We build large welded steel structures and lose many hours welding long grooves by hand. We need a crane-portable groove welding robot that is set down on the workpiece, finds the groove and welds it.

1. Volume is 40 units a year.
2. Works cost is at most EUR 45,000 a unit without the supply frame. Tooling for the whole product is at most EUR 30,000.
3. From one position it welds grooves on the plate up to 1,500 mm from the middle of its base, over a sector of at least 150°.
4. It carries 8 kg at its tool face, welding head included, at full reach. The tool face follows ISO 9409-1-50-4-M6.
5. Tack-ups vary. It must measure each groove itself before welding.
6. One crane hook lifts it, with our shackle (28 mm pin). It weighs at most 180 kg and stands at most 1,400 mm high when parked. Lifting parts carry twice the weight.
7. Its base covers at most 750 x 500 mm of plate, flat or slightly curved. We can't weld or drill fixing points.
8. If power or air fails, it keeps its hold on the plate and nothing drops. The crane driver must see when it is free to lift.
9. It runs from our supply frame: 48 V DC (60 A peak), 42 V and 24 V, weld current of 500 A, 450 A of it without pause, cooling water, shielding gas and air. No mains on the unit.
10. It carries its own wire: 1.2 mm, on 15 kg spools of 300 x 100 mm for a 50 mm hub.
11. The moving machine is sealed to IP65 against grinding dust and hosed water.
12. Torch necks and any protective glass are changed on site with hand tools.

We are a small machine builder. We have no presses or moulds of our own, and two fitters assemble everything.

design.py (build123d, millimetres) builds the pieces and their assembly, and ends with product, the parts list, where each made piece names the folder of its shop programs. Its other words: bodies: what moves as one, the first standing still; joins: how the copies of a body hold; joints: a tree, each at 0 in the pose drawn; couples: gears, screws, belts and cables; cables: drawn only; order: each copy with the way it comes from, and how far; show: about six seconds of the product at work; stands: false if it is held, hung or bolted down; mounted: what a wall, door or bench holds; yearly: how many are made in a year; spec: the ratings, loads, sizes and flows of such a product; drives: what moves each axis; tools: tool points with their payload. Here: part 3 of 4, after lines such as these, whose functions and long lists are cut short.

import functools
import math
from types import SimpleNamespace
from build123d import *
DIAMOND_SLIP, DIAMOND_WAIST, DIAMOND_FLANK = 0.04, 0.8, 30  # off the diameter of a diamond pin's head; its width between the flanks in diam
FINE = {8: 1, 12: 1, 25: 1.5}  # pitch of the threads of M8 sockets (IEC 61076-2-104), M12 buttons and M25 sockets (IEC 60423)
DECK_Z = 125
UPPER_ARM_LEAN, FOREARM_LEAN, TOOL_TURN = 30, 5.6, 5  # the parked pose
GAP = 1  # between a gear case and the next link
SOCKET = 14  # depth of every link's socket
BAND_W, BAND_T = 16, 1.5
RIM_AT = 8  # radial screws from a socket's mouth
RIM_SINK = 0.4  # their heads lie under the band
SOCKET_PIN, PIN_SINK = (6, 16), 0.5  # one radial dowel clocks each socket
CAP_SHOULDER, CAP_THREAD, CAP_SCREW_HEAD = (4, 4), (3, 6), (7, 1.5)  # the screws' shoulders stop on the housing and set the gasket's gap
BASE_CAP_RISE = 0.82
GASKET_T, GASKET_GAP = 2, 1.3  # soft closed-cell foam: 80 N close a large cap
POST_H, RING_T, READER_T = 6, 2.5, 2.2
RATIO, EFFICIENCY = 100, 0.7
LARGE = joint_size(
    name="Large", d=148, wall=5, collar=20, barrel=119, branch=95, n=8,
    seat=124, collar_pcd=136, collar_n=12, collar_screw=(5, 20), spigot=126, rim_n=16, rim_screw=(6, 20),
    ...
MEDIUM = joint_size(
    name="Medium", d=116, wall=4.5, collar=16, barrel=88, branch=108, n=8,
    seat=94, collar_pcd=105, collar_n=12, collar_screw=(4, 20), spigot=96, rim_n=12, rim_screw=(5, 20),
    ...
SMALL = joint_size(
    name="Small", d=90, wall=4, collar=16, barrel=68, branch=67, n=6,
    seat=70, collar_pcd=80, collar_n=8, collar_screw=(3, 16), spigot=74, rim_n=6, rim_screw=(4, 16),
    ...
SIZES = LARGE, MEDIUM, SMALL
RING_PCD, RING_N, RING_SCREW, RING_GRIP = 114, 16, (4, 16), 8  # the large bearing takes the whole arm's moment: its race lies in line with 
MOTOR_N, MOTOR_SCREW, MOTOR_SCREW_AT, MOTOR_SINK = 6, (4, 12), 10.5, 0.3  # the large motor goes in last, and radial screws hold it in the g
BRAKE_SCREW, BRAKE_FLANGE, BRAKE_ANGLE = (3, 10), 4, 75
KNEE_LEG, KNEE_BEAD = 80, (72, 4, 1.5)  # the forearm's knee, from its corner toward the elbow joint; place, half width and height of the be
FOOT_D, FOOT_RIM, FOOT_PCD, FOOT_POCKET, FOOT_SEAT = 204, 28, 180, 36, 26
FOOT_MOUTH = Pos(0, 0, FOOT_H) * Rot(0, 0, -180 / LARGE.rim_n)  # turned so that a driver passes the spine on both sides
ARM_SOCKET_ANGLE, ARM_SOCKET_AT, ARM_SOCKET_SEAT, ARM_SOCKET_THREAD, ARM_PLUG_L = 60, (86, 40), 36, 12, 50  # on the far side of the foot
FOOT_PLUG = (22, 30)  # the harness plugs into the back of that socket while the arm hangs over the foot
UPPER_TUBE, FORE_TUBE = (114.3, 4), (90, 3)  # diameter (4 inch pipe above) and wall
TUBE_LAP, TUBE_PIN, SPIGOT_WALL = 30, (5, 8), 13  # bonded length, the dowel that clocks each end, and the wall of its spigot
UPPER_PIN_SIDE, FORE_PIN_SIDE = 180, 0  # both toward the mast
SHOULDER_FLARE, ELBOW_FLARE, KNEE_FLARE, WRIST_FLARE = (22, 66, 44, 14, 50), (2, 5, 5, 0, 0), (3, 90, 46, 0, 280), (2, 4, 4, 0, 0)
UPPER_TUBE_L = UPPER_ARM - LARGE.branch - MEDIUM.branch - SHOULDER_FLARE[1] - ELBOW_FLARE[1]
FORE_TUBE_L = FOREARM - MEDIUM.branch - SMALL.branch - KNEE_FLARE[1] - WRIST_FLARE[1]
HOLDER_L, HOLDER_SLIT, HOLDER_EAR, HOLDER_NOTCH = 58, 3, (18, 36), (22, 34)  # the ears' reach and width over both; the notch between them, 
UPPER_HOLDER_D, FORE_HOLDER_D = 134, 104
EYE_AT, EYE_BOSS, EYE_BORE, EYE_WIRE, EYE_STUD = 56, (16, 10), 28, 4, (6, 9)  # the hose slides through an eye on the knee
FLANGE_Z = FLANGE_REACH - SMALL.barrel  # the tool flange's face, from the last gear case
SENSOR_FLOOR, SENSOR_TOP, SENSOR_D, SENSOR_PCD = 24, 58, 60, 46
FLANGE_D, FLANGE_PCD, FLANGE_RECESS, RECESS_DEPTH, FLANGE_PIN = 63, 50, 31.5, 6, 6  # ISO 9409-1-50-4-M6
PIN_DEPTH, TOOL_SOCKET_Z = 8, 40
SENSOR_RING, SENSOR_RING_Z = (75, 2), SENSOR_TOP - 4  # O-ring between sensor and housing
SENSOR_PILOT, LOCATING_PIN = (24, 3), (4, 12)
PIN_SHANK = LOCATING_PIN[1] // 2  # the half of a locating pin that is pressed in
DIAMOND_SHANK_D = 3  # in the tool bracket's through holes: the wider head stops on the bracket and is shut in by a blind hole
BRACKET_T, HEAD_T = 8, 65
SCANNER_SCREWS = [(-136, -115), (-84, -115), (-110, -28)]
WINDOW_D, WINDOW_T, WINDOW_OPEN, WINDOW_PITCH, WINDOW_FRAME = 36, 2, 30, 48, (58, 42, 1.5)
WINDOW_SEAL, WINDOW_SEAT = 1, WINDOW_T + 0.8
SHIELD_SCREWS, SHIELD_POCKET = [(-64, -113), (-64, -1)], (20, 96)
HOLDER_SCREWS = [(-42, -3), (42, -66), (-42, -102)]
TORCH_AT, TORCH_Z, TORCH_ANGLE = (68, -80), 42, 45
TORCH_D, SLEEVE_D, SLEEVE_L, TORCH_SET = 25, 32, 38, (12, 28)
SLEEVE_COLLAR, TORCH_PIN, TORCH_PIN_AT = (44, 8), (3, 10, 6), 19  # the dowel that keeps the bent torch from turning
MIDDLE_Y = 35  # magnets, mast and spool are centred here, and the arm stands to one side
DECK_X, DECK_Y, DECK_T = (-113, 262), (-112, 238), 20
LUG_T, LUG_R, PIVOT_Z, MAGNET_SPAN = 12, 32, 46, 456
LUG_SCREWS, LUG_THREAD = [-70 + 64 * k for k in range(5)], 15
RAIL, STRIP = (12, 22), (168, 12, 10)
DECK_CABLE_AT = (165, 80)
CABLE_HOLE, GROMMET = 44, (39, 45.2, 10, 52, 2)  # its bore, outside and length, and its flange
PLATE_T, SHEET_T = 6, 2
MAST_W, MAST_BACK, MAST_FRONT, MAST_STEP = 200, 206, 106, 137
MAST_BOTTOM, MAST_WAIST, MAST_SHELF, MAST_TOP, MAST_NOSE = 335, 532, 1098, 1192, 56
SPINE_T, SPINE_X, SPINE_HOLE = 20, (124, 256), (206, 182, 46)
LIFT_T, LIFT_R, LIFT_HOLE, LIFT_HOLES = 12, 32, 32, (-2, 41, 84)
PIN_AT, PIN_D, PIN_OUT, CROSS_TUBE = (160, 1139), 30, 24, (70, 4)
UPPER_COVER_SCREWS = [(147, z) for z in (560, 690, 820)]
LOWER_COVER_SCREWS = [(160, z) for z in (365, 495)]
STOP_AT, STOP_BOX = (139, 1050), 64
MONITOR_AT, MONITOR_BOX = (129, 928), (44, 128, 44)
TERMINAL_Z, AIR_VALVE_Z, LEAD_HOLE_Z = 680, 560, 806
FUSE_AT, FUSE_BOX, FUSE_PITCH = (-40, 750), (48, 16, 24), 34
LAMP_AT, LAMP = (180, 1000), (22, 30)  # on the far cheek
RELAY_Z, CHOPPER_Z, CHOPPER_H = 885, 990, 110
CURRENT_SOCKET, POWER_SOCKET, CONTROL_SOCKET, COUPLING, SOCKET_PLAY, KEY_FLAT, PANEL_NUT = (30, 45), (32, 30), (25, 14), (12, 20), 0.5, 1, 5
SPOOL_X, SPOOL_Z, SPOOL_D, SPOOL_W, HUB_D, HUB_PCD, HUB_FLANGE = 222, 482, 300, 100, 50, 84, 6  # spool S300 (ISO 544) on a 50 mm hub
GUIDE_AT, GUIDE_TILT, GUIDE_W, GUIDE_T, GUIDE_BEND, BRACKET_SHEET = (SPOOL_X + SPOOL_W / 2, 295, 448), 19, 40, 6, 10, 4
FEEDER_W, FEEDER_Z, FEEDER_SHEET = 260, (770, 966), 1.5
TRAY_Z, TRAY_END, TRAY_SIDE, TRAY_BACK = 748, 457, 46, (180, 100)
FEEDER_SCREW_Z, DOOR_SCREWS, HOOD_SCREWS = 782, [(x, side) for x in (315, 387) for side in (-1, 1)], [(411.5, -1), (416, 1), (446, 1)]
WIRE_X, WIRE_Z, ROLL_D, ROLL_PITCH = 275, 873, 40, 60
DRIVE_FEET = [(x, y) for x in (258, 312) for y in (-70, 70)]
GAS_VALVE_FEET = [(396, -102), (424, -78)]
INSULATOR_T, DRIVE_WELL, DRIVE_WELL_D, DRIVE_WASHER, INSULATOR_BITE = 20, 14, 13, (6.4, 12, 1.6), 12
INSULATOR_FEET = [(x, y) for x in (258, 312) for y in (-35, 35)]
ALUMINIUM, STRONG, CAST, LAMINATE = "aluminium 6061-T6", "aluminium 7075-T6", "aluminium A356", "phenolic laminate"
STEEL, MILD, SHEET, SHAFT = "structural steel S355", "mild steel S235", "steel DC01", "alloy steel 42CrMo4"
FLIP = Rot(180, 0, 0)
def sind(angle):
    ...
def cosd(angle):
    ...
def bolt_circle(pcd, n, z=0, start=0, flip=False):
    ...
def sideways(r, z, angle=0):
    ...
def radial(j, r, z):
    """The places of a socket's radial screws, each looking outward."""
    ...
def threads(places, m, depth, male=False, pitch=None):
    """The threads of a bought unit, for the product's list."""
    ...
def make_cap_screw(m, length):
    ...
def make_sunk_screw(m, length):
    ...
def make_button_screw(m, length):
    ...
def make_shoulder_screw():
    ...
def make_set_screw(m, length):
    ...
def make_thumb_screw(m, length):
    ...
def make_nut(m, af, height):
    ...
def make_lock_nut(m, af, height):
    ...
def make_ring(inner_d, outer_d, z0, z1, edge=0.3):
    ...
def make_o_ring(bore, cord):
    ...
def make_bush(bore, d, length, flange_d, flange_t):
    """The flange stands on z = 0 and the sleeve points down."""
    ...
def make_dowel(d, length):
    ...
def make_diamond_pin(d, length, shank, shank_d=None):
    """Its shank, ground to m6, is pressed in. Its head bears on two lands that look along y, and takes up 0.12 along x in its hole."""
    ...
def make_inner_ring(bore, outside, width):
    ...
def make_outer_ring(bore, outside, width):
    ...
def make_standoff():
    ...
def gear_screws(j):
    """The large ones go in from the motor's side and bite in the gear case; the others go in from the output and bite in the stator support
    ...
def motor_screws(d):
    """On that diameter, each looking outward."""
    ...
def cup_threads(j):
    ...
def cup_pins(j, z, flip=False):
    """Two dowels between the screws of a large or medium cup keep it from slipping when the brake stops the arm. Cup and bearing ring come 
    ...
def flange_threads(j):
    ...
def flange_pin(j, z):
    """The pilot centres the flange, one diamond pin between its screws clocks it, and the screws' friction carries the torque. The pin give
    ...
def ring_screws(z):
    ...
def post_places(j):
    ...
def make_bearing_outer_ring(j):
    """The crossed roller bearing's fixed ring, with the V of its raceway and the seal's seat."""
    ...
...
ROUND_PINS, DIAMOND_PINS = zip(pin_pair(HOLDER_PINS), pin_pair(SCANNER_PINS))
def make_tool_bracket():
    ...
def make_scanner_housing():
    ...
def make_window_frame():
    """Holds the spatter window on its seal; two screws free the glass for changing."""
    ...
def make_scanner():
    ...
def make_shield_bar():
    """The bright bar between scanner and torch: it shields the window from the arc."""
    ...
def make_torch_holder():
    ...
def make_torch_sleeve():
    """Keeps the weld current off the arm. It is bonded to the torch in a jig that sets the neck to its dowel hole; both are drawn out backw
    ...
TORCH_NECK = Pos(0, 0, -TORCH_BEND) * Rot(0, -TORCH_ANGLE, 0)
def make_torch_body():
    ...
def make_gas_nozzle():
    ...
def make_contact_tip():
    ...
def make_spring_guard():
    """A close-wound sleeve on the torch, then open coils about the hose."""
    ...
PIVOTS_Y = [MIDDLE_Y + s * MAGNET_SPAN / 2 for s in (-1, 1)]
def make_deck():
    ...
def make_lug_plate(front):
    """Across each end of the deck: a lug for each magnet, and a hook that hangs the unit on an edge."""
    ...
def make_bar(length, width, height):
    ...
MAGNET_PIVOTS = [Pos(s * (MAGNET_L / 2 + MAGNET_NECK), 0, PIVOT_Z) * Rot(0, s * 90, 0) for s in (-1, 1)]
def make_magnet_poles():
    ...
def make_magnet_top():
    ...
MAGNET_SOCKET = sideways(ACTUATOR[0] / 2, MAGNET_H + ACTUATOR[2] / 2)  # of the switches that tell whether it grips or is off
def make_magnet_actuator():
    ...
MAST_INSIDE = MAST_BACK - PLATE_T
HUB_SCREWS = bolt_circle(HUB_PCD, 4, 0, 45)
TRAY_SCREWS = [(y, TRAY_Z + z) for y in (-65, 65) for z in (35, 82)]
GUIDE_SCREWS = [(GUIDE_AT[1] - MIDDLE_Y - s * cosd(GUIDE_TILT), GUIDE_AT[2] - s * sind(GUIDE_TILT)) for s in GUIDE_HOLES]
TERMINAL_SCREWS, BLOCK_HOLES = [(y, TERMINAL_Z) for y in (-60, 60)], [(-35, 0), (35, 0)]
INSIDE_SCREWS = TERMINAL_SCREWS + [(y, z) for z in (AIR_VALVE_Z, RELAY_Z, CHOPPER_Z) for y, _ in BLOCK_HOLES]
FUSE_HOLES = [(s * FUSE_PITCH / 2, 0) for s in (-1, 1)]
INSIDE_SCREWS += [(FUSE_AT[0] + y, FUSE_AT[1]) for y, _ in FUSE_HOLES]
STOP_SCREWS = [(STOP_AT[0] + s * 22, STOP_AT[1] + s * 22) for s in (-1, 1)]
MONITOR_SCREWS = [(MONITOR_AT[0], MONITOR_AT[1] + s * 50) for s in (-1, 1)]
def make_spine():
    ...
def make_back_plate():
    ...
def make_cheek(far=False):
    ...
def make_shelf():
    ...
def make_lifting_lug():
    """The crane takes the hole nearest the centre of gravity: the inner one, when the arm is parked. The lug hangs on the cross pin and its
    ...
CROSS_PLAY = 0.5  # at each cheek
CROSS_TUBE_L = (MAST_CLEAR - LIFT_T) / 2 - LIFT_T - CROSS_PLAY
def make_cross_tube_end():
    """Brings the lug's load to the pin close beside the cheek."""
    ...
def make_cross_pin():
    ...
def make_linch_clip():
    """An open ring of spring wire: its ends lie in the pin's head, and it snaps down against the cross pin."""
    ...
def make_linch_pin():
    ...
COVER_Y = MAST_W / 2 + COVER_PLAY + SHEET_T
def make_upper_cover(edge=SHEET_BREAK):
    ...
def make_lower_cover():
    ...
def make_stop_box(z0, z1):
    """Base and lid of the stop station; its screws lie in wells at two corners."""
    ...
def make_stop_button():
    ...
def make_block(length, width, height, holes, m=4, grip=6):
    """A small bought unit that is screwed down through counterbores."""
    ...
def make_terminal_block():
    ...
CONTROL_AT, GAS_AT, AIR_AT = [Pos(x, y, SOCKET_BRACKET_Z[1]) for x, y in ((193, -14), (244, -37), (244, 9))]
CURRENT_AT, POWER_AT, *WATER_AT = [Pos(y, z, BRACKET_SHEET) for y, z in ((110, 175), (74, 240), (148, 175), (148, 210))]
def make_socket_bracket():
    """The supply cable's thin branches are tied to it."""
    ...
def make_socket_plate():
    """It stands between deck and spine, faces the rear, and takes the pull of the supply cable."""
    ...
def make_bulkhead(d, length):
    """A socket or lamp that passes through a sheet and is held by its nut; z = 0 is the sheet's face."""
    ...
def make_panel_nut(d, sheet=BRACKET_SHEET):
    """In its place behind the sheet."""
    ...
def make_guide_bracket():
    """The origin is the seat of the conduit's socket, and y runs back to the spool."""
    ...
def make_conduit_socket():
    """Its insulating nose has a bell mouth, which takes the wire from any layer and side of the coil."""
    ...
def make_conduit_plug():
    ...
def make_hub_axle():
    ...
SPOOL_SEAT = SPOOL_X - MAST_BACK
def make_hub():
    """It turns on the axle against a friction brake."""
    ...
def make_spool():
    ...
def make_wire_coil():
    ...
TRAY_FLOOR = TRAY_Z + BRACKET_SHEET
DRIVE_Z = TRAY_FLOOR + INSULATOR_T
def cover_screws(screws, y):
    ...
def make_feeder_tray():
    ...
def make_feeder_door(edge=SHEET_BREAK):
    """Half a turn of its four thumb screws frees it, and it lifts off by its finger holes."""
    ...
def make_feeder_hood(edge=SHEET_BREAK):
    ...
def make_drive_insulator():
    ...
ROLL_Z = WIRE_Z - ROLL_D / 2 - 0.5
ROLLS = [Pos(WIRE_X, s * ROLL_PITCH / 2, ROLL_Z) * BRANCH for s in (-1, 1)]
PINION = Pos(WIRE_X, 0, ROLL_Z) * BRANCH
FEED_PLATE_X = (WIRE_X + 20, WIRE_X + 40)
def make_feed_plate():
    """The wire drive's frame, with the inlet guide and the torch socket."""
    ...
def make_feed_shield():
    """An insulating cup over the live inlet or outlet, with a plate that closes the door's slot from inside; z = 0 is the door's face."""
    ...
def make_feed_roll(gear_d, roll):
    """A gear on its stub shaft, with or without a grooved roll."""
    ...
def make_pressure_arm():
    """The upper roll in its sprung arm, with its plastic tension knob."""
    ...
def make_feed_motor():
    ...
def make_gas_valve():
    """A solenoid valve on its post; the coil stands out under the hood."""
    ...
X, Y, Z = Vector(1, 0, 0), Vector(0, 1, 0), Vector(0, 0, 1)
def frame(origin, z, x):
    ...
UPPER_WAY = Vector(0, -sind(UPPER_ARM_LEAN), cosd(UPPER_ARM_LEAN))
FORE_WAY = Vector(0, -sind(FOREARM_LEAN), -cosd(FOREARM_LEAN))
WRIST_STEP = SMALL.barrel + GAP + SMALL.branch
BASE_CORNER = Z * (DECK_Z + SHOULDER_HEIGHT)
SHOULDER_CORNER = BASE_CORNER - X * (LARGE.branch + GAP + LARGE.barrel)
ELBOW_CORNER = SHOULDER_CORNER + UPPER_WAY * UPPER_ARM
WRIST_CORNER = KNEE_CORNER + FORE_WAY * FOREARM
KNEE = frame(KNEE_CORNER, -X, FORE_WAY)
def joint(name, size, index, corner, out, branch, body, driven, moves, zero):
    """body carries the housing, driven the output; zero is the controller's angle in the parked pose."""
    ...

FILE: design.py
J1, J2, J3, J4, J5, J6 = JOINTS = [
    joint("base", LARGE, 0, BASE_CORNER, -Z, -X, "turret", "stand", "turret", 0),
    joint("shoulder", LARGE, 1, SHOULDER_CORNER, X, UPPER_WAY, "upper arm", "turret", "upper arm", UPPER_ARM_LEAN),
    joint("elbow", MEDIUM, 0, ELBOW_CORNER, X, -UPPER_WAY, "upper arm", "forearm", "forearm", 180 - UPPER_ARM_LEAN - FOREARM_LEAN),
    joint("wrist 1", SMALL, 0, WRIST_CORNER, -X, -FORE_WAY, "forearm", "inner wrist", "inner wrist", -FOREARM_LEAN),
    joint("wrist 2", SMALL, 1, WRIST_CORNER - X * WRIST_STEP, -Z, X, "inner wrist", "outer wrist", "outer wrist", 0),
    joint("wrist 3", SMALL, 2, WRIST_CORNER - (X + Z) * WRIST_STEP, -Y, Z, "outer wrist", "tool", "tool", TOOL_TURN),
]
FOOT = Pos(0, 0, DECK_Z)
TOOL = frame(J6.at.position, -Y, (cosd(TOOL_TURN), 0, sind(TOOL_TURN)))
HEAD = TOOL * Pos(0, 0, FLANGE_Z)
KNEE_MOUTHS = [KNEE * Pos(0, 0, KNEE_LEG), KNEE * BRANCH * Pos(0, 0, MEDIUM.branch)]
KNEE_SEAT = KNEE * cap_plane(MEDIUM).location

# The ten sockets, by size: mouth, body and band
SOCKETS = {
    "Large": [(FOOT * FOOT_MOUTH, "stand", "Large pale band-1"), (J1.mouth, "turret", "Large band-1"), (J2.mouth, "upper arm", "Large band-2")],
    "Medium": [(J3.mouth, "upper arm", "Medium band-1"), (KNEE_MOUTHS[0], "forearm", "Medium band-2"), (KNEE_MOUTHS[1], "forearm", "Medium band-3")],
    "Small": [(J4.mouth, "forearm", "Small band-1"), (J5.mouth, "inner wrist", "Small band-2"), (J6.mouth, "outer wrist", "Small pale band-1"), (TOOL * Pos(0, 0, GAP) * FLIP, "tool", "Small band-3")],
}
for axis, socket_index, case in zip(JOINTS, (0, 1, 1, 1, 2, 3), ("Large dark gear case-1", "Large gear case-1", "Medium gear case-1", "Small gear case-1", "Small dark gear case-1", "Small dark gear case-2")):
    axis.socket, axis.case = socket_index, case
    axis.out = SOCKETS[axis.size.name][socket_index][0] * Pos(0, 0, GAP) * FLIP


def fixed(j, *places):
    """Places in the housing of every joint of that size."""
    return [a.at * p for a in JOINTS if a.size is j for p in places or [Pos()]]


def output(j, *places):
    return [a.out * p for a in JOINTS if a.size is j for p in places or [Pos()]]


def main_bearings(j):
    return fixed(j, Pos(0, 0, j.spline_back - j.main_bearing[2]))


def inner_bearings(j):
    return fixed(j, Pos(0, 0, j.spline_front - j.inner_bearing[2]), Pos(0, 0, j.brake_back))


def rim_screws(j):
    return [mouth * p for mouth, _, _ in SOCKETS[j.name] for p in radial(j, j.d / 2 - BAND_T - RIM_SINK, -RIM_AT)]


def socket_pins(j):
    return [mouth * sideways(j.d / 2 - BAND_T - PIN_SINK - SOCKET_PIN[1], -RIM_AT) for mouth, _, _ in SOCKETS[j.name]]


def flange_dowels(j):
    return copies(make_diamond_pin(*j.flange_pin), output(j, flange_pin(j, GAP - j.flange_pin[2])))


def cup_dowels(j):
    d, length, depth = j.cup_pin
    return copies(make_dowel(d, length), output(j, *cup_pins(j, j.cup_z + depth - length)))


def bands(j, pale):
    return [mouth * Pos(0, 0, -BAND_W) for mouth, _, name in SOCKETS[j.name] if ("pale" in name) == pale]


def spreaders(j):
    return fixed(j, Pos(0, 0, j.brake_back) * FLIP)


def standoffs(j):
    """A heat spreader stands for the two beside the bridge."""
    return post_places(j) if j is SMALL else post_places(j)[1:2]


def cap_seats(j):
    return [a.seat for a in JOINTS if a.size is j] + [KNEE_SEAT] * (j is MEDIUM)


def copies(piece, places):
    return [place * piece for place in places]


def upright(y):
    """For a plate drawn in x and z, whose far face lies at y."""
    return Pos(0, y, 0) * Rot(90, 0, 0)


def across(x, y=0):
    """For a plate drawn in y and z, whose front face lies at x."""
    return Location(Plane.YZ) * Pos(y, 0, x)


MAST = Pos(0, MIDDLE_Y, 0)
NEAR_FACE, FAR_FACE = MIDDLE_Y - MAST_W / 2, MIDDLE_Y + MAST_W / 2
MAGNETS = [Pos(sum(DECK_X) / 2, y, 0) for y in PIVOTS_Y]
CROSS_PIN = Pos(PIN_AT[0], FAR_FACE, PIN_AT[1]) * Rot(90, 0, 0)
STOP = frame((STOP_AT[0], FAR_FACE, STOP_AT[1]), Y, -X) * Rot(0, 0, 90)
MONITOR = frame((MONITOR_AT[0], FAR_FACE, MONITOR_AT[1]), Y, -X)
LAMP_PLACE = frame((LAMP_AT[0], FAR_FACE, LAMP_AT[1]), Y, -X)
SOCKET_PLATE = across(SPINE_X[1] - BRACKET_SHEET)
WATER_COUPLINGS = [SOCKET_PLATE * place for place in WATER_AT]
HUB = Pos(0, 0, SPOOL_Z) * across(MAST_BACK, MIDDLE_Y)
GUIDE_BRACKET = Pos(*GUIDE_AT) * Rot(180 + GUIDE_TILT, 0, 0)  # on the far side of the spool, out of the arm's sweep
GUIDE = GUIDE_BRACKET * Rot(90, 0, 0)
FEED_ENDS = [frame((WIRE_X, MIDDLE_Y + side * FEEDER_W / 2, WIRE_Z), Y * side, X * -side) for side in (-1, 1)]
HOSE_EYE = KNEE * EYE * Rot(0, 0, 25)
TUBE_PINS = [mouth * lap_pin(tube, flare, side) for mouth, tube, flare, side in ((J2.mouth, UPPER_TUBE, SHOULDER_FLARE, UPPER_PIN_SIDE), (J3.mouth, UPPER_TUBE, ELBOW_FLARE, UPPER_PIN_SIDE),
                                                                                 (KNEE_MOUTHS[1], FORE_TUBE, KNEE_FLARE, FORE_PIN_SIDE), (J4.mouth, FORE_TUBE, WRIST_FLARE, FORE_PIN_SIDE))]
UPPER_HOLDER = J3.mouth * Pos(0, 0, ELBOW_FLARE[1]) * Rot(0, 0, -37)
FORE_HOLDER = J4.mouth * Pos(0, 0, WRIST_FLARE[1]) * Rot(0, 0, 10)
HOLDER_BOLTS = [UPPER_HOLDER * holder_screw(UPPER_HOLDER_D), FORE_HOLDER * holder_screw(FORE_HOLDER_D)]


def inside_mast(z):
    return frame((MAST_INSIDE, MIDDLE_Y, z), -X, -Y)


def side_screws(screws):
    return [MAST * Pos(x, side * COVER_Y, z) * Rot(-side * 90, 0, 0) for x, z in screws for side in (-1, 1)]


if __name__ == "__main__":
    large_case, small_case, on_gasket = make_gear_case(LARGE), make_gear_case(SMALL), Pos(0, 0, GASKET_GAP)
    assembly = Compound(children=[
        Pos(0, 0, DECK_Z - DECK_T) * make_deck(),  # Deck-1
        Pos(DECK_X[0], DECK_Y[0] + RAIL[0] / 2, DECK_Z - DECK_T - RAIL[1] / 2) * make_bar(DECK_X[1] - DECK_X[0], *RAIL),  # Deck rail-1
        Pos(DECK_X[0], DECK_Y[1] - STRIP[1] / 2, DECK_Z + STRIP[2] / 2) * make_bar(*STRIP),  # Deck strip-1
        across(DECK_X[0] - LUG_T) * make_lug_plate(True),  # Front lug plate-1
        across(DECK_X[1]) * make_lug_plate(False),  # Rear lug plate-1
        *copies(make_sunk_screw(8, 25), [Pos(x + s * LUG_T, y, DECK_Z - DECK_T / 2) * Rot(0, s * 90, 0) for x, s in zip(DECK_X, (-1, 1)) for y in LUG_SCREWS]),  # Lug screw
        *copies(make_magnet_poles(), MAGNETS),  # Magnet poles
        *copies(make_magnet_top(), MAGNETS),  # Magnet top
        *copies(make_magnet_actuator(), MAGNETS),  # Magnet actuator
        *copies(make_panel_socket(8, 11, 14), [m * MAGNET_SOCKET for m in MAGNETS]),  # Magnet socket
        *copies(make_ring(13, 24, 0, 2.5), [m * p * Pos(0, 0, LUG_T) for m in MAGNETS for p in MAGNET_PIVOTS]),  # Pivot washer
        *copies(make_cap_screw(12, 35), [m * p * Pos(0, 0, LUG_T + 2.5) for m in MAGNETS for p in MAGNET_PIVOTS]),  # Pivot bolt
        upright(MIDDLE_Y + SPINE_T / 2) * make_spine(),  # Spine-1
        across(MAST_INSIDE, MIDDLE_Y) * make_back_plate(),  # Back plate-1
        upright(NEAR_FACE + PLATE_T) * make_cheek(),  # Near cheek-1
        upright(FAR_FACE) * make_cheek(far=True),  # Far cheek-1
        Pos(MAST_INSIDE, MIDDLE_Y, MAST_SHELF - PLATE_T) * make_shelf(),  # Shelf-1
        upright(MIDDLE_Y + LIFT_T / 2) * make_lifting_lug(),  # Lifting lug-1
        *copies(make_tube(CROSS_TUBE, CROSS_TUBE_L), [CROSS_PIN * Pos(0, 0, MAST_W / 2 + z) for z in (-LIFT_T / 2 - CROSS_TUBE_L, LIFT_T / 2)]),  # Cross tube
        *copies(make_cross_tube_end(), [CROSS_PIN * Pos(0, 0, z) for z in (PLATE_T + CROSS_PLAY, MAST_W - PLATE_T - CROSS_PLAY - LIFT_T)]),  # Cross tube end
        CROSS_PIN * make_cross_pin(),  # Cross pin-1
        CROSS_PIN * Pos(0, 0, MAST_W) * make_ring(31, 56, 0, 4),  # Cross pin washer-1
        CROSS_PIN * make_linch_pin(),  # Linch pin-1
        CROSS_PIN * make_linch_clip(),  # Linch clip-1
        MAST * make_upper_cover(),  # Upper cover-1
        MAST * make_lower_cover(),  # Lower cover-1
        *copies(make_button_screw(5, 8), side_screws(UPPER_COVER_SCREWS + LOWER_COVER_SCREWS)),  # Mast cover screw
        STOP * make_stop_box(0, 24),  # Stop station base-1
        STOP * make_stop_box(24, 46),  # Stop station lid-1
        STOP * make_stop_button(),  # Stop button-1
        MONITOR * make_block(*MONITOR_BOX, [(0, z - MONITOR_AT[1]) for _, z in MONITOR_SCREWS]),  # Gas flow monitor-1
        inside_mast(TERMINAL_Z) * make_terminal_block(),  # Terminal block-1
        inside_mast(AIR_VALVE_Z) * make_block(90, 40, 34, BLOCK_HOLES),  # Air valve-1
        inside_mast(RELAY_Z) * make_block(90, 40, 34, BLOCK_HOLES),  # Feed relay-1
        inside_mast(CHOPPER_Z) * make_block(90, CHOPPER_H, 34, BLOCK_HOLES),  # Brake chopper-1
        Pos(0, FUSE_AT[0]) * inside_mast(FUSE_AT[1]) * make_block(*FUSE_BOX, FUSE_HOLES),  # Stop fuse-1
        LAMP_PLACE * make_bulkhead(*LAMP),  # Lift lamp-1
        LAMP_PLACE * make_panel_nut(LAMP[0], PLATE_T),  # Lift lamp nut-1
        *copies(make_cap_screw(4, 12), [Pos(x, FAR_FACE + 6, z) * Rot(-90, 0, 0) for x, z in STOP_SCREWS + MONITOR_SCREWS] + [inside_mast(z) * Pos(-y, 0, 6) for y, z in INSIDE_SCREWS]),  # Unit screw
        make_socket_bracket(),  # Socket bracket-1
        CONTROL_AT * make_bulkhead(*CONTROL_SOCKET),  # Control socket-1

        CONTROL_AT * make_panel_nut(CONTROL_SOCKET[0]),  # Control socket nut-1
        GAS_AT * make_bulkhead(*COUPLING),  # Gas coupling-1
        AIR_AT * make_bulkhead(*COUPLING),  # Air coupling-1
        SOCKET_PLATE * make_socket_plate(),  # Socket plate-1
        SOCKET_PLATE * CURRENT_AT * make_bulkhead(*CURRENT_SOCKET),  # Current socket-1
        SOCKET_PLATE * CURRENT_AT * make_panel_nut(CURRENT_SOCKET[0]),  # Current socket nut-1
        SOCKET_PLATE * POWER_AT * make_bulkhead(*POWER_SOCKET),  # Supply socket-1
        SOCKET_PLATE * POWER_AT * make_panel_nut(POWER_SOCKET[0]),  # Supply socket nut-1
        *copies(make_bulkhead(*COUPLING), WATER_COUPLINGS),  # Water coupling
        *copies(make_panel_nut(COUPLING[0]), [GAS_AT, AIR_AT, *WATER_COUPLINGS]),  # Coupling nut
        HUB * make_hub_axle(),  # Hub axle-1
        HUB * make_hub(),  # Spool hub-1
        HUB * Pos(0, 0, SPOOL_SEAT) * make_spool(),  # Spool-1
        HUB * Pos(0, 0, SPOOL_SEAT) * make_wire_coil(),  # Wire coil-1
        HUB * make_ring(HUB_D, 76, SPOOL_SEAT + SPOOL_W, SPOOL_SEAT + SPOOL_W + 12, 1),  # Hub nut-1
        GUIDE_BRACKET * make_guide_bracket(),  # Guide bracket-1
        GUIDE * make_conduit_socket(),  # Conduit socket-1
        GUIDE * make_conduit_plug(),  # Conduit plug-1
        GUIDE * Pos(0, 0, -GUIDE_T - 6) * make_nut(12, 18, 6),  # Conduit nut-1
        MAST * make_feeder_tray(),  # Feeder tray-1
        *copies(make_button_screw(6, 12), [HUB * p * Pos(0, 0, HUB_FLANGE) for p in HUB_SCREWS] + [across(MAST_BACK + GUIDE_T, MIDDLE_Y) * Pos(y, z) for y, z in GUIDE_SCREWS]),  # Hub screw
        *copies(make_button_screw(6, 10), [across(MAST_BACK + BRACKET_SHEET, MIDDLE_Y) * Pos(y, z) for y, z in TRAY_SCREWS]),  # Bracket screw
        MAST * Pos(0, 0, TRAY_FLOOR) * make_drive_insulator(),  # Drive insulator-1
        MAST * make_feed_plate(),  # Feed plate-1
        MAST * Pos(FEED_PLATE_X[1], 0, ROLL_Z) * BRANCH * make_feed_motor(),  # Feed motor-1
        MAST * PINION * make_feed_roll(ROLL_PITCH - ROLL_D - 0.4, False),  # Feed pinion-1
        *copies(make_feed_roll(ROLL_D, True), [MAST * p for p in ROLLS]),  # Feed roll
        *copies(make_pressure_arm(), [MAST * Pos(WIRE_X, s * ROLL_PITCH / 2, ROLL_Z + ROLL_D + 1) for s in (-1, 1)]),  # Pressure arm
        *copies(make_feed_shield(), FEED_ENDS),  # Feed shield
        *copies(make_ring(*DRIVE_WASHER[:2], 0, DRIVE_WASHER[2], 0.1), [MAST * p * FLIP for p in on_head(DRIVE_FEET, TRAY_FLOOR + DRIVE_WELL)]),  # Drive washer
        *copies(make_cap_screw(6, 16), [MAST * p * FLIP for p in on_head(DRIVE_FEET, TRAY_FLOOR + DRIVE_WELL - DRIVE_WASHER[2])]),  # Drive screw
        *copies(make_cap_screw(6, 16), [MAST * p * FLIP for p in on_head(INSULATOR_FEET, TRAY_Z)]),  # Insulator screw
        MAST * make_gas_valve(),  # Gas valve-1
        *copies(make_cap_screw(4, 12), [MAST * p * FLIP for p in on_head(GAS_VALVE_FEET, TRAY_Z)]),  # Valve screw
        MAST * make_feeder_door(),  # Feeder door-1
        MAST * make_feeder_hood(),  # Feeder hood-1
        *copies(make_button_screw(4, 6), [MAST * p for p in cover_screws(HOOD_SCREWS, FEEDER_W / 2)]),  # Feeder cover screw
        *copies(make_thumb_screw(4, 8), [MAST * p for p in cover_screws(DOOR_SCREWS, FEEDER_W / 2)]),  # Door screw
        *copies(make_bush(*GROMMET), [Pos(*DECK_CABLE_AT, DECK_Z), Pos(MAST_BACK + BRACKET_SHEET, MIDDLE_Y, LEAD_HOLE_Z) * BRANCH]),  # Grommet
        FOOT * make_foot(),  # Foot-1
        FOOT * ARM_SOCKET * make_panel_socket(25, 30, ARM_PLUG_L, ARM_SOCKET_THREAD),  # Arm socket-1
        FOOT * ARM_SOCKET * Pos(0, 0, -ARM_SOCKET_THREAD) * FLIP * make_dowel(*FOOT_PLUG),  # Foot plug-1
        *copies(make_cap_screw(10, 45), [FOOT * p for p in foot_bolts(FOOT_SEAT)]),  # Foot bolt
        *copies(make_housing(LARGE), [a.housing for a in JOINTS if a.size is LARGE]),  # Large housing
        *copies(make_bearing_outer_ring(LARGE), fixed(LARGE)),  # Large bearing outer ring
        *copies(make_bearing_inner_ring(LARGE), output(LARGE)),  # Large bearing inner ring
        *copies(make_lip_seal(LARGE), fixed(LARGE)),  # Large lip seal
        *copies(make_circular_spline(LARGE), fixed(LARGE)),  # Large circular spline
        *copies(make_flexspline(LARGE), output(LARGE)),  # Large flexspline
        *copies(make_wave_generator(LARGE), fixed(LARGE)),  # Large wave generator
        *copies(make_output_shaft(LARGE), output(LARGE)),  # Large output shaft
        *copies(make_output_flange(LARGE), output(LARGE)),  # Large output flange
        *copies(make_stator_support(LARGE), fixed(LARGE)),  # Large stator support
        *copies(make_stator(LARGE), fixed(LARGE)),  # Large stator
        *copies(make_windings(LARGE), fixed(LARGE)),  # Large windings
        *copies(make_rotor(LARGE), fixed(LARGE)),  # Large rotor
        *copies(make_rotor_shaft(LARGE), fixed(LARGE)),  # Large rotor shaft
        *copies(make_outer_ring(*LARGE.main_bearing), main_bearings(LARGE)),  # Large rotor bearing outer ring
        *copies(make_inner_ring(*LARGE.main_bearing), main_bearings(LARGE)),  # Large rotor bearing inner ring
        *copies(make_outer_ring(*LARGE.inner_bearing), inner_bearings(LARGE)),  # Large shaft bearing outer ring
        *copies(make_inner_ring(*LARGE.inner_bearing), inner_bearings(LARGE)),  # Large shaft bearing inner ring
        *copies(make_brake(LARGE), fixed(LARGE)),  # Large brake
        *copies(make_brake_disc(LARGE), fixed(LARGE)),  # Large brake disc
        *copies(make_motor_encoder_ring(LARGE), fixed(LARGE)),  # Large motor encoder ring
        *copies(make_output_encoder_ring(LARGE), output(LARGE)),  # Large output encoder ring
        *copies(make_encoder_reader(LARGE), fixed(LARGE)),  # Large encoder reader
        *copies(make_cap_screw(*LARGE.gear_screw), fixed(LARGE, *gear_screws(LARGE))),  # Large gear screw
        *copies(make_cap_screw(*RING_SCREW), fixed(LARGE, *ring_screws(RING_GRIP - LARGE.ring_w))),  # Large ring screw
        *copies(make_sunk_screw(*MOTOR_SCREW), fixed(LARGE, *motor_screws(SKIRT_D - 2 * MOTOR_SINK))),  # Large motor screw
        *copies(make_cap_screw(*LARGE.cup_screw), output(LARGE, *cup_screws(LARGE))),  # Large cup screw
        *cup_dowels(LARGE),  # Large cup pin
        *copies(make_cap_screw(*LARGE.flange_screw), output(LARGE, *flange_screws(LARGE))),  # Large flange screw
        *flange_dowels(LARGE),  # Large flange pin
        *copies(make_cap_screw(*LARGE.collar_screw), fixed(LARGE, *collar_screws(LARGE))),  # Large collar screw
        *copies(make_sunk_screw(*LARGE.rim_screw), rim_screws(LARGE)),  # Large rim screw
        *copies(make_band(LARGE), bands(LARGE, False)),  # Large band
        *copies(make_gasket(LARGE), cap_seats(LARGE)),  # Large gasket
        *copies(make_housing(MEDIUM), [a.housing for a in JOINTS if a.size is MEDIUM]),  # Medium housing
        *copies(make_bearing_outer_ring(MEDIUM), fixed(MEDIUM)),  # Medium bearing outer ring
        *copies(make_bearing_inner_ring(MEDIUM), output(MEDIUM)),  # Medium bearing inner ring
        *copies(make_lip_seal(MEDIUM), fixed(MEDIUM)),  # Medium lip seal
        *copies(make_circular_spline(MEDIUM), fixed(MEDIUM)),  # Medium circular spline
        *copies(make_flexspline(MEDIUM), output(MEDIUM)),  # Medium flexspline
        *copies(make_wave_generator(MEDIUM), fixed(MEDIUM)),  # Medium wave generator
        *copies(make_output_shaft(MEDIUM), output(MEDIUM)),  # Medium output shaft
        *copies(make_output_flange(MEDIUM), output(MEDIUM)),  # Medium output flange
        *copies(make_stator_support(MEDIUM), fixed(MEDIUM)),  # Medium stator support
        *copies(make_stator(MEDIUM), fixed(MEDIUM)),  # Medium stator
        *copies(make_windings(MEDIUM), fixed(MEDIUM)),  # Medium windings
        *copies(make_rotor(MEDIUM), fixed(MEDIUM)),  # Medium rotor
        *copies(make_rotor_shaft(MEDIUM), fixed(MEDIUM)),  # Medium rotor shaft
        *copies(make_outer_ring(*MEDIUM.main_bearing), main_bearings(MEDIUM)),  # Medium rotor bearing outer ring
        *copies(make_inner_ring(*MEDIUM.main_bearing), main_bearings(MEDIUM)),  # Medium rotor bearing inner ring
        *copies(make_outer_ring(*MEDIUM.inner_bearing), inner_bearings(MEDIUM)),  # Medium shaft bearing outer ring
        *copies(make_inner_ring(*MEDIUM.inner_bearing), inner_bearings(MEDIUM)),  # Medium shaft bearing inner ring
        *copies(make_brake(MEDIUM), fixed(MEDIUM)),  # Medium brake
        *copies(make_brake_disc(MEDIUM), fixed(MEDIUM)),  # Medium brake disc
        *copies(make_motor_encoder_ring(MEDIUM), fixed(MEDIUM)),  # Medium motor encoder ring
        *copies(make_output_encoder_ring(MEDIUM), output(MEDIUM)),  # Medium output encoder ring
        *copies(make_encoder_reader(MEDIUM), fixed(MEDIUM)),  # Medium encoder reader
        *copies(make_cap_screw(*MEDIUM.gear_screw), fixed(MEDIUM, *gear_screws(MEDIUM))),  # Medium gear screw
        *copies(make_cap_screw(*MEDIUM.cup_screw), output(MEDIUM, *cup_screws(MEDIUM))),  # Medium cup screw
        *cup_dowels(MEDIUM),  # Medium cup pin
        *copies(make_cap_screw(*MEDIUM.flange_screw), output(MEDIUM, *flange_screws(MEDIUM))),  # Medium flange screw
        *flange_dowels(MEDIUM),  # Medium flange pin
        *copies(make_cap_screw(*MEDIUM.collar_screw), fixed(MEDIUM, *collar_screws(MEDIUM))),  # Medium collar screw
        *copies(make_sunk_screw(*MEDIUM.rim_screw), rim_screws(MEDIUM)),  # Medium rim screw
        *copies(make_band(MEDIUM), bands(MEDIUM, False)),  # Medium band
        *copies(make_gasket(MEDIUM), cap_seats(MEDIUM)),  # Medium gasket
        *copies(make_housing(SMALL), [a.housing for a in JOINTS if a.size is SMALL]),  # Small housing
        *copies(make_bearing_outer_ring(SMALL), fixed(SMALL)),  # Small bearing outer ring
        *copies(make_bearing_inner_ring(SMALL), output(SMALL)),  # Small bearing inner ring
        *copies(make_lip_seal(SMALL), fixed(SMALL)),  # Small lip seal
        *copies(make_circular_spline(SMALL), fixed(SMALL)),  # Small circular spline
        *copies(make_flexspline(SMALL), output(SMALL)),  # Small flexspline
        *copies(make_wave_generator(SMALL), fixed(SMALL)),  # Small wave generator
        *copies(make_output_shaft(SMALL), output(SMALL)),  # Small output shaft
        *copies(make_output_flange(SMALL), output(SMALL)),  # Small output flange
        *copies(make_stator_support(SMALL), fixed(SMALL)),  # Small stator support
        *copies(make_stator(SMALL), fixed(SMALL)),  # Small stator
        *copies(make_windings(SMALL), fixed(SMALL)),  # Small windings
        *copies(make_rotor(SMALL), fixed(SMALL)),  # Small rotor
        *copies(make_rotor_shaft(SMALL), fixed(SMALL)),  # Small rotor shaft
        *copies(make_outer_ring(*SMALL.main_bearing), main_bearings(SMALL)),  # Small rotor bearing outer ring
        *copies(make_inner_ring(*SMALL.main_bearing), main_bearings(SMALL)),  # Small rotor bearing inner ring
        *copies(make_outer_ring(*SMALL.inner_bearing), inner_bearings(SMALL)),  # Small shaft bearing outer ring
        *copies(make_inner_ring(*SMALL.inner_bearing), inner_bearings(SMALL)),  # Small shaft bearing inner ring
        *copies(make_brake(SMALL), fixed(SMALL)),  # Small brake
        *copies(make_brake_disc(SMALL), fixed(SMALL)),  # Small brake disc
        *copies(make_motor_encoder_ring(SMALL), fixed(SMALL)),  # Small motor encoder ring
        *copies(make_output_encoder_ring(SMALL), output(SMALL)),  # Small output encoder ring
        *copies(make_encoder_reader(SMALL), fixed(SMALL)),  # Small encoder reader
        *copies(make_cap_screw(*SMALL.gear_screw), fixed(SMALL, *gear_screws(SMALL))),  # Small gear screw
        *copies(make_cap_screw(*SMALL.cup_screw), output(SMALL, *cup_screws(SMALL))),  # Small cup screw
        *copies(make_cap_screw(*SMALL.flange_screw), output(SMALL, *flange_screws(SMALL))),  # Small flange screw
        *flange_dowels(SMALL),  # Small flange pin
        *copies(make_cap_screw(*SMALL.collar_screw), fixed(SMALL, *collar_screws(SMALL))),  # Small collar screw
        *copies(make_sunk_screw(*SMALL.rim_screw), rim_screws(SMALL)),  # Small rim screw
        *copies(make_band(SMALL), bands(SMALL, False)),  # Small band
        *copies(make_gasket(SMALL), cap_seats(SMALL)),  # Small gasket
        J1.at * large_case,  # Large dark gear case-1
        J2.at * large_case,  # Large gear case-1
        J3.at * make_gear_case(MEDIUM),  # Medium gear case-1
        J4.at * small_case,  # Small gear case-1
        *copies(small_case, [J5.at, J6.at]),  # Small dark gear case
        *copies(make_band(LARGE), bands(LARGE, True)),  # Large pale band
        *copies(make_band(SMALL), bands(SMALL, True)),  # Small pale band
        *copies(make_dowel(*SOCKET_PIN), [p for j in SIZES for p in socket_pins(j)]),  # Socket pin
        *copies(make_cap_screw(*BRAKE_SCREW), [a.at * p for a in JOINTS for p in brake_screws(a.size)]),  # Brake screw
        *copies(make_standoff(), [a.at * p for a in JOINTS for p in standoffs(a.size)]),  # Standoff
        *copies(make_heat_spreader(LARGE), spreaders(LARGE)),  # Large heat spreader
        *copies(make_heat_spreader(MEDIUM), spreaders(MEDIUM)),  # Medium heat spreader
        *copies(make_thermal_pad(), spreaders(LARGE) + spreaders(MEDIUM)),  # Thermal pad
        *copies(make_drive_board(LARGE), fixed(LARGE, Pos(0, 0, LARGE.board_z) * FLIP)),  # Large drive board
        *copies(make_drive_board(MEDIUM), fixed(MEDIUM, Pos(0, 0, MEDIUM.board_z) * FLIP)),  # Medium drive board
        *copies(make_drive_board(SMALL), fixed(SMALL, Pos(0, 0, SMALL.board_z) * FLIP)),  # Small drive board
        *copies(make_button_screw(3, 5), [a.at * p * Pos(0, 0, POST_H + a.size.board_t) for a in JOINTS for p in standoffs(a.size)]),  # Board screw
        *copies(make_button_screw(3, 12), [place * p for j in (LARGE, MEDIUM) for place in spreaders(j) for p in spreader_posts(j, POST_H + j.board_t)]),  # Spreader screw
        J1.seat * on_gasket * make_cap(LARGE, BASE_CAP_RISE),  # Base cap-1
        J2.seat * on_gasket * make_cap(LARGE),  # Large cap-1
        *copies(make_cap(MEDIUM), [seat * on_gasket for seat in cap_seats(MEDIUM)]),  # Medium cap
        *copies(make_cap(SMALL), [seat * on_gasket for seat in cap_seats(SMALL)]),  # Small cap
        *copies(make_shoulder_screw(), [seat * p * Pos(0, 0, CAP_SHOULDER[1]) for j in SIZES for seat in cap_seats(j) for p in cap_screws(j)]),  # Cap screw
        J2.mouth * make_tube_end(LARGE, UPPER_TUBE, SHOULDER_FLARE, UPPER_PIN_SIDE),  # Shoulder tube end-1
        J2.mouth * Pos(0, 0, SHOULDER_FLARE[1]) * make_link_tube(UPPER_TUBE, UPPER_TUBE_L, UPPER_PIN_SIDE),  # Upper arm tube-1
        J3.mouth * make_tube_end(MEDIUM, UPPER_TUBE, ELBOW_FLARE, UPPER_PIN_SIDE),  # Elbow tube end-1
        KNEE * make_knee(),  # Forearm knee-1
        KNEE_MOUTHS[1] * make_tube_end(MEDIUM, FORE_TUBE, KNEE_FLARE, FORE_PIN_SIDE),  # Knee tube end-1
        KNEE_MOUTHS[1] * Pos(0, 0, KNEE_FLARE[1]) * make_link_tube(FORE_TUBE, FORE_TUBE_L, FORE_PIN_SIDE),  # Forearm tube-1
        J4.mouth * make_tube_end(SMALL, FORE_TUBE, WRIST_FLARE, FORE_PIN_SIDE),  # Wrist tube end-1
        *copies(make_dowel(*TUBE_PIN), [p * Pos(0, 0, -0.2 - TUBE_PIN[1]) for p in TUBE_PINS]),  # Tube pin
        HOSE_EYE * make_hose_eye(),  # Hose eye-1
        UPPER_HOLDER * make_cable_holder(UPPER_TUBE, UPPER_HOLDER_D),  # Upper cable holder-1
        FORE_HOLDER * make_cable_holder(FORE_TUBE, FORE_HOLDER_D),  # Fore cable holder-1
        *copies(make_cap_screw(5, 45), HOLDER_BOLTS),  # Holder screw
        *copies(make_lock_nut(5, 8, 4.7), [p * Pos(0, 0, -HOLDER_EAR[1]) * FLIP for p in HOLDER_BOLTS]),  # Holder nut
        TOOL * make_sensor_housing(),  # Sensor housing-1
        TOOL * make_force_sensor(),  # Force sensor-1
        TOOL * Pos(0, 0, SENSOR_RING_Z) * make_o_ring(*SENSOR_RING),  # Sensor seal-1
        TOOL * make_tool_flange(),  # Tool flange-1
        *copies(make_cap_screw(4, 12), [TOOL * p for p in sensor_screws(GAP + SOCKET + 5, flip=True)]),  # Sensor screw
        *copies(make_cap_screw(4, 16), [TOOL * p for p in sensor_screws(FLANGE_Z - 8)]),  # Tool flange screw
        *copies(make_panel_socket(8, 11, 14), [TOOL * TOOL_SOCKET, HEAD * SCANNER_PLUG]),  # Tool socket
        TOOL * FLANGE_DOWEL * Pos(0, 0, -PIN_DEPTH) * make_dowel(FLANGE_PIN, 14),  # Tool dowel-1
        HEAD * make_tool_bracket(),  # Tool bracket-1
        HEAD * make_centring_plug(),  # Centring plug-1
        *copies(make_dowel(*LOCATING_PIN), [HEAD * p * Pos(0, 0, -PIN_SHANK) for p in ROUND_PINS]),  # Locating pin
        *copies(make_diamond_pin(*LOCATING_PIN, PIN_SHANK), [TOOL * p * Pos(0, 0, -PIN_SHANK) for p in (sensor_pin(SENSOR_FLOOR) * FLIP, sensor_pin(SENSOR_TOP))]),  # Sensor pin
        *copies(make_diamond_pin(*LOCATING_PIN, PIN_SHANK, DIAMOND_SHANK_D), [HEAD * p * Pos(0, 0, -PIN_SHANK) for p in DIAMOND_PINS]),  # Diamond pin
        HEAD * TORCH * Pos(0, TORCH_PIN_AT, -TORCH_PIN[2]) * make_dowel(*TORCH_PIN[:2]),  # Torch pin-1
        *copies(make_sunk_screw(6, 16), [TOOL * p * Pos(0, 0, BRACKET_T - 0.2) for p in FLANGE_SCREWS]),  # Tool screw
        HEAD * make_scanner(),  # Scanner-1
        HEAD * make_scanner_housing(),  # Scanner housing-1
        *copies(make_cap_screw(4, 16), [HEAD * p * FLIP for p in on_head(SCANNER_FEET + SCANNER_SCREWS, 0)]),  # Scanner screw
        HEAD * WINDOW * Pos(0, 0, -WINDOW_SEAT) * make_ring(WINDOW_OPEN, WINDOW_D - 0.4, 0, WINDOW_SEAL, 0.1),  # Window seal-1
        HEAD * WINDOW * Pos(0, 0, -WINDOW_T) * make_dowel(WINDOW_D - 0.2, WINDOW_T),  # Spatter window-1
        HEAD * WINDOW * make_window_frame(),  # Window frame-1
        *copies(make_button_screw(3, 8), [HEAD * WINDOW * p for p in bolt_circle(WINDOW_PITCH, 2, WINDOW_FRAME[2])]),  # Window screw
        HEAD * TEACH_BUTTON * make_panel_socket(12, 17, 11),  # Teach button-1
        HEAD * make_shield_bar(),  # Shield bar-1
        HEAD * make_torch_holder(),  # Torch holder-1
        *copies(make_cap_screw(5, 60), [HEAD * p for p in on_head(SHIELD_SCREWS + HOLDER_SCREWS, HEAD_FACE - 12)]),  # Head screw
        HEAD * TORCH * make_torch_sleeve(),  # Torch sleeve-1
        *copies(make_set_screw(6, 12), [HEAD * p for p in on_head(TORCH_SET_SCREWS, TORCH_Z + SLEEVE_D / 2 - 0.03 + 12)]),  # Torch set screw
        HEAD * TORCH * make_torch_body(),  # Torch body-1
        HEAD * TORCH * TORCH_NECK * make_gas_nozzle(),  # Gas nozzle-1
        HEAD * TORCH * TORCH_NECK * make_contact_tip(),  # Contact tip-1
        HEAD * TORCH * make_spring_guard(),  # Spring guard-1
    ])


# ================================================================ the product's lists
def named(piece, count=1, index=0):
    return [f"{piece}-{index * count + k + 1}" for k in range(count)]


def own(axis, part, count=1):
    """A joint's copies of a piece of its size."""
    return named(f"{axis.size.name} {part}", count, axis.index)


def one(axis, part):
    return own(axis, part)[0]


def shared(axis, piece, count=3):
    """A joint's copies of a piece that several sizes have."""
    return named(piece, count, JOINTS.index(axis))


def in_turn(piece, counts, index):
    """The index-th lot of a piece's copies, where the lots differ in size."""
    return named(piece, sum(counts[: index + 1]))[sum(counts[:index]) :]


def at_posts(axis, piece):
    return in_turn(piece, [len(standoffs(a.size)) for a in JOINTS], JOINTS.index(axis))


def cooling(axis):
    """A joint's heat spreader, thermal pad and their screws, if it has them."""
    return [] if axis.size is SMALL else [own(axis, "heat spreader"), shared(axis, "Thermal pad", 1), shared(axis, "Spreader screw", 2)]


def made(name, material, finish, folder=None, **more):
    return {name: {"folder": folder or name.lower().replace(" ", "_"), "material": material, "finish": finish, **more}}


def unit(name, sold_as, material, finish, grams, **more):
    return {name: {"bought": sold_as, "material": material, "finish": finish, "grams": grams, **more}}


def panel_nut(name, d, sheet=BRACKET_SHEET):
    return unit(f"{name} nut", f"panel nut M{d} x 1", "steel", "blackened steel", d // 2, threads=threads([Pos(0, 0, -sheet)], d, PANEL_NUT, pitch=1))


def diamond_pin(name, d, length, shank, shank_d=None):
    return unit(name, f"diamond locating pin {d} x {length}, hardened and ground, shank {shank_d or d} m6 x {shank}, head {d - DIAMOND_SLIP:g}", "hardened steel", "bright steel", round(0.005 * d * (shank_d or d) * length, 1))


def standard(**names):
    return {name.replace("_", " "): {"bought": sold_as} for name, sold_as in names.items()}


ARM_GREY, TUBE_GREY, FRAME_GREY, HEAD_GREY = "#6a6c6e paint", "#7d8082 paint", "#66707c paint", "#535a64 paint"
PALE, RED, BRIGHT, BLACK = "#b4f2f4 plastic", "#ee1418 paint", "#dce6f0 paint", "#18181a paint"
UNIT_GRAMS = {  # bearing rings, circular spline, cup, wave generator, stack, windings, rotor, brake, disc
    "Large": (490, 920, 445, 178, 230, 850, 270, 395, 760, 90),
    "Medium": (410, 265, 210, 84, 110, 410, 95, 195, 400, 50),
    "Small": (190, 80, 75, 30, 35, 92, 26, 46, 140, 20),
}

def joint_pieces(j):
    n, folder, g = j.name, j.name.lower(), UNIT_GRAMS[j.name]
    gear = f"strain wave reducer, high torque cup component set {j.gear}, {RATIO} to 1, hollow, average {j.lasting} N m, peak {j.peak} N m"
    roller = f"sealed crossed roller bearing, bolted, {j.pilot} x {j.bearing_d} x {j.bearing_w}, race {j.race_d}, tilting moment {j.tilt_nm} N m"
    motor = f"frameless torque motor {j.motor_d} x {j.stack}, bore {j.rotor_bore}, 48 V, {j.motor_nm} N m, {j.nm_per_amp} N m/A, {j.motor_amps} A peak, {j.speed * RATIO // 6} rpm, with a 10k thermistor"
    brake = f"spring-applied brake {j.brake_nm} N m, 48 V {j.brake_watts} W to release and half the voltage to hold, hollow, bore {j.shaft_d}, {j.support_d} x {j.brake_t}"
    encoder = f"dual magnetic encoder, rings {j.shaft_d} and {j.tube_d} with one reader, output track absolute 20 bit"
    # Lips on both sides of every ball bearing keep the gear's grease from the brake and the encoders
    main, inner = ("thin section bearing {} x {} x {}, radial, sealed 2RS".format(*sizes) for sizes in (j.main_bearing, j.inner_bearing))
    return {
        **made(f"{n} housing", CAST, ARM_GREY),
        **made(f"{n} gear case", ALUMINIUM, BRIGHT),
        **made(f"{n} stator support", ALUMINIUM, "aluminium"),
        **made(f"{n} output flange", STRONG, "aluminium"),
        **made(f"{n} rotor shaft", SHAFT, "blackened steel"),
        **made(f"{n} output shaft", SHAFT, "blackened steel"),
        **made(f"{n} cap", "ASA", PALE),
        **made(f"{n} gasket", "foam", "black rubber"),
        **({} if j is SMALL else made(f"{n} heat spreader", ALUMINIUM, "aluminium")),
        **made(f"{n} band", "rubber NBR", "black rubber"),
        **({} if j is MEDIUM else {**made(f"{n} dark gear case", ALUMINIUM, BLACK if j is LARGE else "#303032 paint", f"{folder}_gear_case"), **made(f"{n} pale band", "rubber NBR", "#cdeef4 plastic", f"{folder}_band")}),
        **made(f"{n} drive board", "FR4", "green"),
        **unit(f"{n} bearing outer ring", roller, "bearing steel", "bright steel", g[0]),
        **unit(f"{n} bearing inner ring", roller, "bearing steel", "bright steel", g[1],
               threads=threads(flange_threads(j), j.flange_screw[0], 11) + threads(cup_threads(j), j.cup_screw[0], j.cup_depth)),
        **unit(f"{n} lip seal", f"rotary shaft seal {j.race_d} x {j.seal[0]} x {j.seal[1]}, nbr", "rubber NBR", "black rubber", j.race_d // 10),
        **unit(f"{n} circular spline", gear, "cast iron", "grey steel", g[2]),
        **unit(f"{n} flexspline", gear, "alloy steel", "bright steel", g[3]),
        **unit(f"{n} wave generator", gear, "bearing steel", "bright steel", g[4]),
        **unit(f"{n} stator", motor, "laminated silicon steel", "steel", g[5]),
        **unit(f"{n} windings", motor, "copper, potted", "copper", g[6]),
        **unit(f"{n} rotor", motor, "steel ring with neodymium magnets", "nickel", g[7]),
        **unit(f"{n} brake", brake, "steel", "zinc steel", g[8], threads=threads(post_places(j), 3, 5.5)),
        **unit(f"{n} brake disc", brake, "steel", "blackened steel", g[9]),
        **unit(f"{n} motor encoder ring", encoder, "steel", "blackened steel", j.shaft_d // 4),
        **unit(f"{n} output encoder ring", encoder, "steel", "blackened steel", j.tube_d // 3),
        **unit(f"{n} encoder reader", encoder, "FR4", "black plastic", 1),
        **{f"{n} {part} {ring} ring": {"bought": sold_as, "material": "bearing steel", "finish": "bright steel"} for part, sold_as in (("rotor bearing", main), ("shaft bearing", inner)) for ring in ("outer", "inner")},
        **{f"{n} {part} screw": {"bought": "ISO4762 M{}x{}".format(*getattr(j, part + "_screw"))} for part in ("gear", "cup", "flange", "collar")},
        f"{n} rim screw": {"bought": "ISO10642 M{}x{}".format(*j.rim_screw)},
        **diamond_pin(f"{n} flange pin", *j.flange_pin),
        **({} if j is SMALL else unit(f"{n} cup pin", "hardened dowel pin {} m6 x {}, steel, ISO 8734".format(*j.cup_pin), "hardened steel", "bright steel", round(0.006 * j.cup_pin[0] ** 2 * j.cup_pin[1], 1))),
    }


MAGNET = "switchable permanent magnet 350 x 80, 12 kN, on by spring, off by air, with a two-channel flux switch that closes when it grips and a switch that closes when it is off"
HOSE_COUPLING = "self-sealing bulkhead quick coupling M12 x 1, bore 5, coded for {}"
FEED_THROUGH = "keyed hybrid feed-through socket M25 with a latching plug on each side, IP67, two poles of 63 A and four signals"
LINCH_PIN = "linch pin 6 x 38 with spring clip"
STOP_STATION = "emergency stop station, two opening contacts, 24 V"
WIRE_DRIVE = "four-roll feed unit with gearbox, 42 V 120 W motor and encoder, rolls for 1.2 mm"
SPOOL_HUB, SPOOL = "spool hub 50 mm with friction brake and nut", "welding wire 1.2 mm, 15 kg on a 300 mm spool"
TORCH_UNIT, CONDUIT = "robot MIG torch 500 A, water-cooled, quick-change 45 degree neck, with spring guard and 2.6 m of hose", "insulated bulkhead quick coupling M12 for wire conduit, with bell-mouthed inlet"
pieces = {
    **{name: piece for j in SIZES for name, piece in joint_pieces(j).items()},
    **{k: v for name in ("Spine", "Back plate", "Near cheek", "Far cheek", "Shelf", "Lifting lug", "Cross tube", "Cross tube end") for k, v in made(name, STEEL, FRAME_GREY).items()},
    **{k: v for name in ("Deck", "Deck rail", "Deck strip", "Front lug plate", "Rear lug plate") for k, v in made(name, STEEL, "#767a7e paint").items()},
    **made("Socket bracket", MILD, FRAME_GREY), **made("Socket plate", STEEL, FRAME_GREY), **made("Guide bracket", STEEL, FRAME_GREY), **made("Feeder tray", MILD, FRAME_GREY),
    **made("Upper cover", SHEET, "#5a5f66 paint"), **made("Lower cover", SHEET, "#5a5f66 paint"), **made("Feeder door", SHEET, RED), **made("Feeder hood", SHEET, RED),
    **made("Cross pin", STEEL, "zinc steel"), **made("Drive insulator", LAMINATE, "#6b3a1e plastic"), **made("Torch sleeve", LAMINATE, "black plastic"),
    **{k: v for name in ("Shoulder tube end", "Upper arm tube", "Elbow tube end", "Knee tube end", "Forearm tube", "Wrist tube end") for k, v in made(name, ALUMINIUM, TUBE_GREY).items()},
    **made("Foot", ALUMINIUM, TUBE_GREY), **made("Forearm knee", CAST, ARM_GREY), **made("Base cap", "ASA", "#6a6c6e plastic"),
    **made("Upper cable holder", "ASA", "white plastic"), **made("Fore cable holder", "ASA", "white plastic"),
    **made("Sensor housing", ALUMINIUM, ARM_GREY), **made("Tool flange", STRONG, "aluminium"), **made("Tool bracket", ALUMINIUM, "aluminium"),
    **made("Scanner housing", ALUMINIUM, HEAD_GREY), **made("Shield bar", ALUMINIUM, "#f2f4f6 paint"), **made("Torch holder", ALUMINIUM, HEAD_GREY),
    **made("Window frame", SHEET, HEAD_GREY), **made("Centring plug", STRONG, "aluminium"),
    **unit("Magnet poles", MAGNET, "steel", "#e2e8f8 paint", 9500, threads=threads(MAGNET_PIVOTS, 12, 22)),
    **unit("Magnet top", MAGNET, "steel", "#f6f018 paint", 4500), **unit("Magnet actuator", MAGNET, "aluminium", FRAME_GREY, 360, threads=threads([MAGNET_SOCKET], 8, 6, pitch=FINE[8])),
    **unit("Magnet socket", "keyed M8 x 1 socket with plug, 6 pins", "brass", "nickel", 9, threads=threads([Pos()], 8, 5, True, FINE[8])),
    **unit("Lift lamp", "signal lamp 22 mm, LED 24 V 0.5 W, green", "PC", "#28b44c plastic", 18, threads=threads([Pos()], *LAMP, True)),
    **unit("Stop fuse", "fuse holder 5 x 20 with a quick fuse of 100 mA, 125 V DC", "PA6", "grey plastic", 16),
    **unit("Thermal pad", "self-adhesive insulating thermal gap pad 12 x 36 x 0.5, 5 W/mK", "silicone", "grey rubber", 0.7),
    **unit("Cap screw", "low-head shoulder screw M3 x 6, shoulder 4 x 4", "stainless steel", "bright steel", 1, threads=threads([Pos(0, 0, -CAP_SHOULDER[1])], *CAP_THREAD, True)),
    **unit("Linch pin", LINCH_PIN, "steel", "zinc steel", 13), **unit("Linch clip", LINCH_PIN, "spring steel", "zinc steel", 4, flexible=True),
    **unit("Stop station base", STOP_STATION, "PC", "#d8d8dc plastic", 70), **unit("Stop station lid", STOP_STATION, "PC", "#f0f020 plastic", 50), **unit("Stop button", STOP_STATION, "PC", "#c82410 plastic", 40),
    **unit("Gas flow monitor", "shielding gas flow monitor 24 V, 50 l/min", "aluminium", "#606064 paint", 420),
    **unit("Terminal block", "double-deck terminal block, 4 ways of 76 A and 30 of 24 A", "PA6", "grey plastic", 190),
    **unit("Air valve", "3/2 solenoid air valve 24 V 2 W, vented without current, two outlets", "aluminium", "aluminium", 240),
    **unit("Feed relay", "safety relay, two 24 V coils, two closing paths and one opening path of force-guided contacts, 60 V 12 A", "PA6", "yellow plastic", 140),
    **unit("Brake chopper", "shunt regulator for 48 V drives, opens at 53 V, 4700 uF, 1 ohm resistor of 100 W and 2 kJ", "aluminium", "aluminium", 560),
    **unit("Arm socket", FEED_THROUGH, "brass", "nickel", 150, threads=threads([Pos()], 25, ARM_SOCKET_THREAD, True, FINE[25])), **unit("Foot plug", FEED_THROUGH, "PA6", "black plastic", 25),
    **unit("Hose eye", "opening hose guide eye 28 mm, M6 stud", "steel", "blackened steel", 16, threads=threads([Pos()], *EYE_STUD, True)),
    **unit("Socket pin", "pull dowel ISO 8733, {} x {}".format(*SOCKET_PIN), "steel", "bright steel", 3),
    **diamond_pin("Sensor pin", *LOCATING_PIN, PIN_SHANK), **diamond_pin("Diamond pin", *LOCATING_PIN, PIN_SHANK, DIAMOND_SHANK_D),
    **unit("Door screw", "knurled thumb screw DIN 653, M4 x 8", "steel", "zinc steel", 6, threads=threads([Pos()], 4, 8, True)),
    **unit("Current socket", "keyed insulated panel socket for welding current, EN 60974-12, 13 mm pin, 600 A, for 120 mm2, body M30", "brass", "black plastic", 190, threads=threads([Pos()], *CURRENT_SOCKET, True)),
    **unit("Supply socket", "keyed bulkhead socket M32, IP67, two poles of 63 A and four signals", "brass", "nickel", 170, threads=threads([Pos()], *POWER_SOCKET, True)),
    **unit("Control socket", "keyed bulkhead socket M25, IP67, 19 poles of 8 A", "brass", "blackened steel", 70, threads=threads([Pos()], *CONTROL_SOCKET, True)),
    **{k: v for name, medium in (("Gas", "shielding gas, with a banjo"), ("Air", "air, with a banjo"), ("Water", "cooling water"))
       for k, v in unit(f"{name} coupling", HOSE_COUPLING.format(medium), "brass", "#3c3836 paint", 35, threads=threads([Pos()], *COUPLING, True, FINE[12])).items()},
    **panel_nut("Current socket", CURRENT_SOCKET[0]), **panel_nut("Supply socket", POWER_SOCKET[0]), **panel_nut("Control socket", CONTROL_SOCKET[0]), **panel_nut("Coupling", COUPLING[0]), **panel_nut("Lift lamp", LAMP[0], PLATE_T),
    **unit("Hub axle", SPOOL_HUB, "steel", "zinc steel", 600), **unit("Spool hub", SPOOL_HUB, "PA6", "black plastic", 240), **unit("Hub nut", SPOOL_HUB, "PA6", "black plastic", 35),
    **unit("Spool", SPOOL, "PS", "#8e98a4 plastic", 750), **unit("Wire coil", SPOOL, "steel", "#4c4644 paint", 15000),
    **unit("Conduit socket", CONDUIT, "brass", "#dce030 paint", 170, threads=threads([Pos()], 12, 14, True)), **unit("Conduit plug", CONDUIT, "steel", "chrome", 90),
    **unit("Feed plate", WIRE_DRIVE, "aluminium", "aluminium", 1900, threads=threads([p * FLIP for p in on_head(DRIVE_FEET, DRIVE_Z)], 6, 12)),
    **unit("Feed motor", WIRE_DRIVE, "steel", BLACK, 2600), **unit("Feed pinion", WIRE_DRIVE, "steel", "bright steel", 35),
    **unit("Feed roll", WIRE_DRIVE, "hardened steel", "bright steel", 210), **unit("Pressure arm", WIRE_DRIVE, "steel", "bright steel", 170), **unit("Feed shield", WIRE_DRIVE, "PA6", "black plastic", 28),
    **unit("Gas valve", "shielding gas solenoid valve 24 V 5 W on a manifold", "aluminium", "#2c3038 paint", 650, threads=threads([p * FLIP for p in on_head(GAS_VALVE_FEET, TRAY_FLOOR)], 4, 10)),
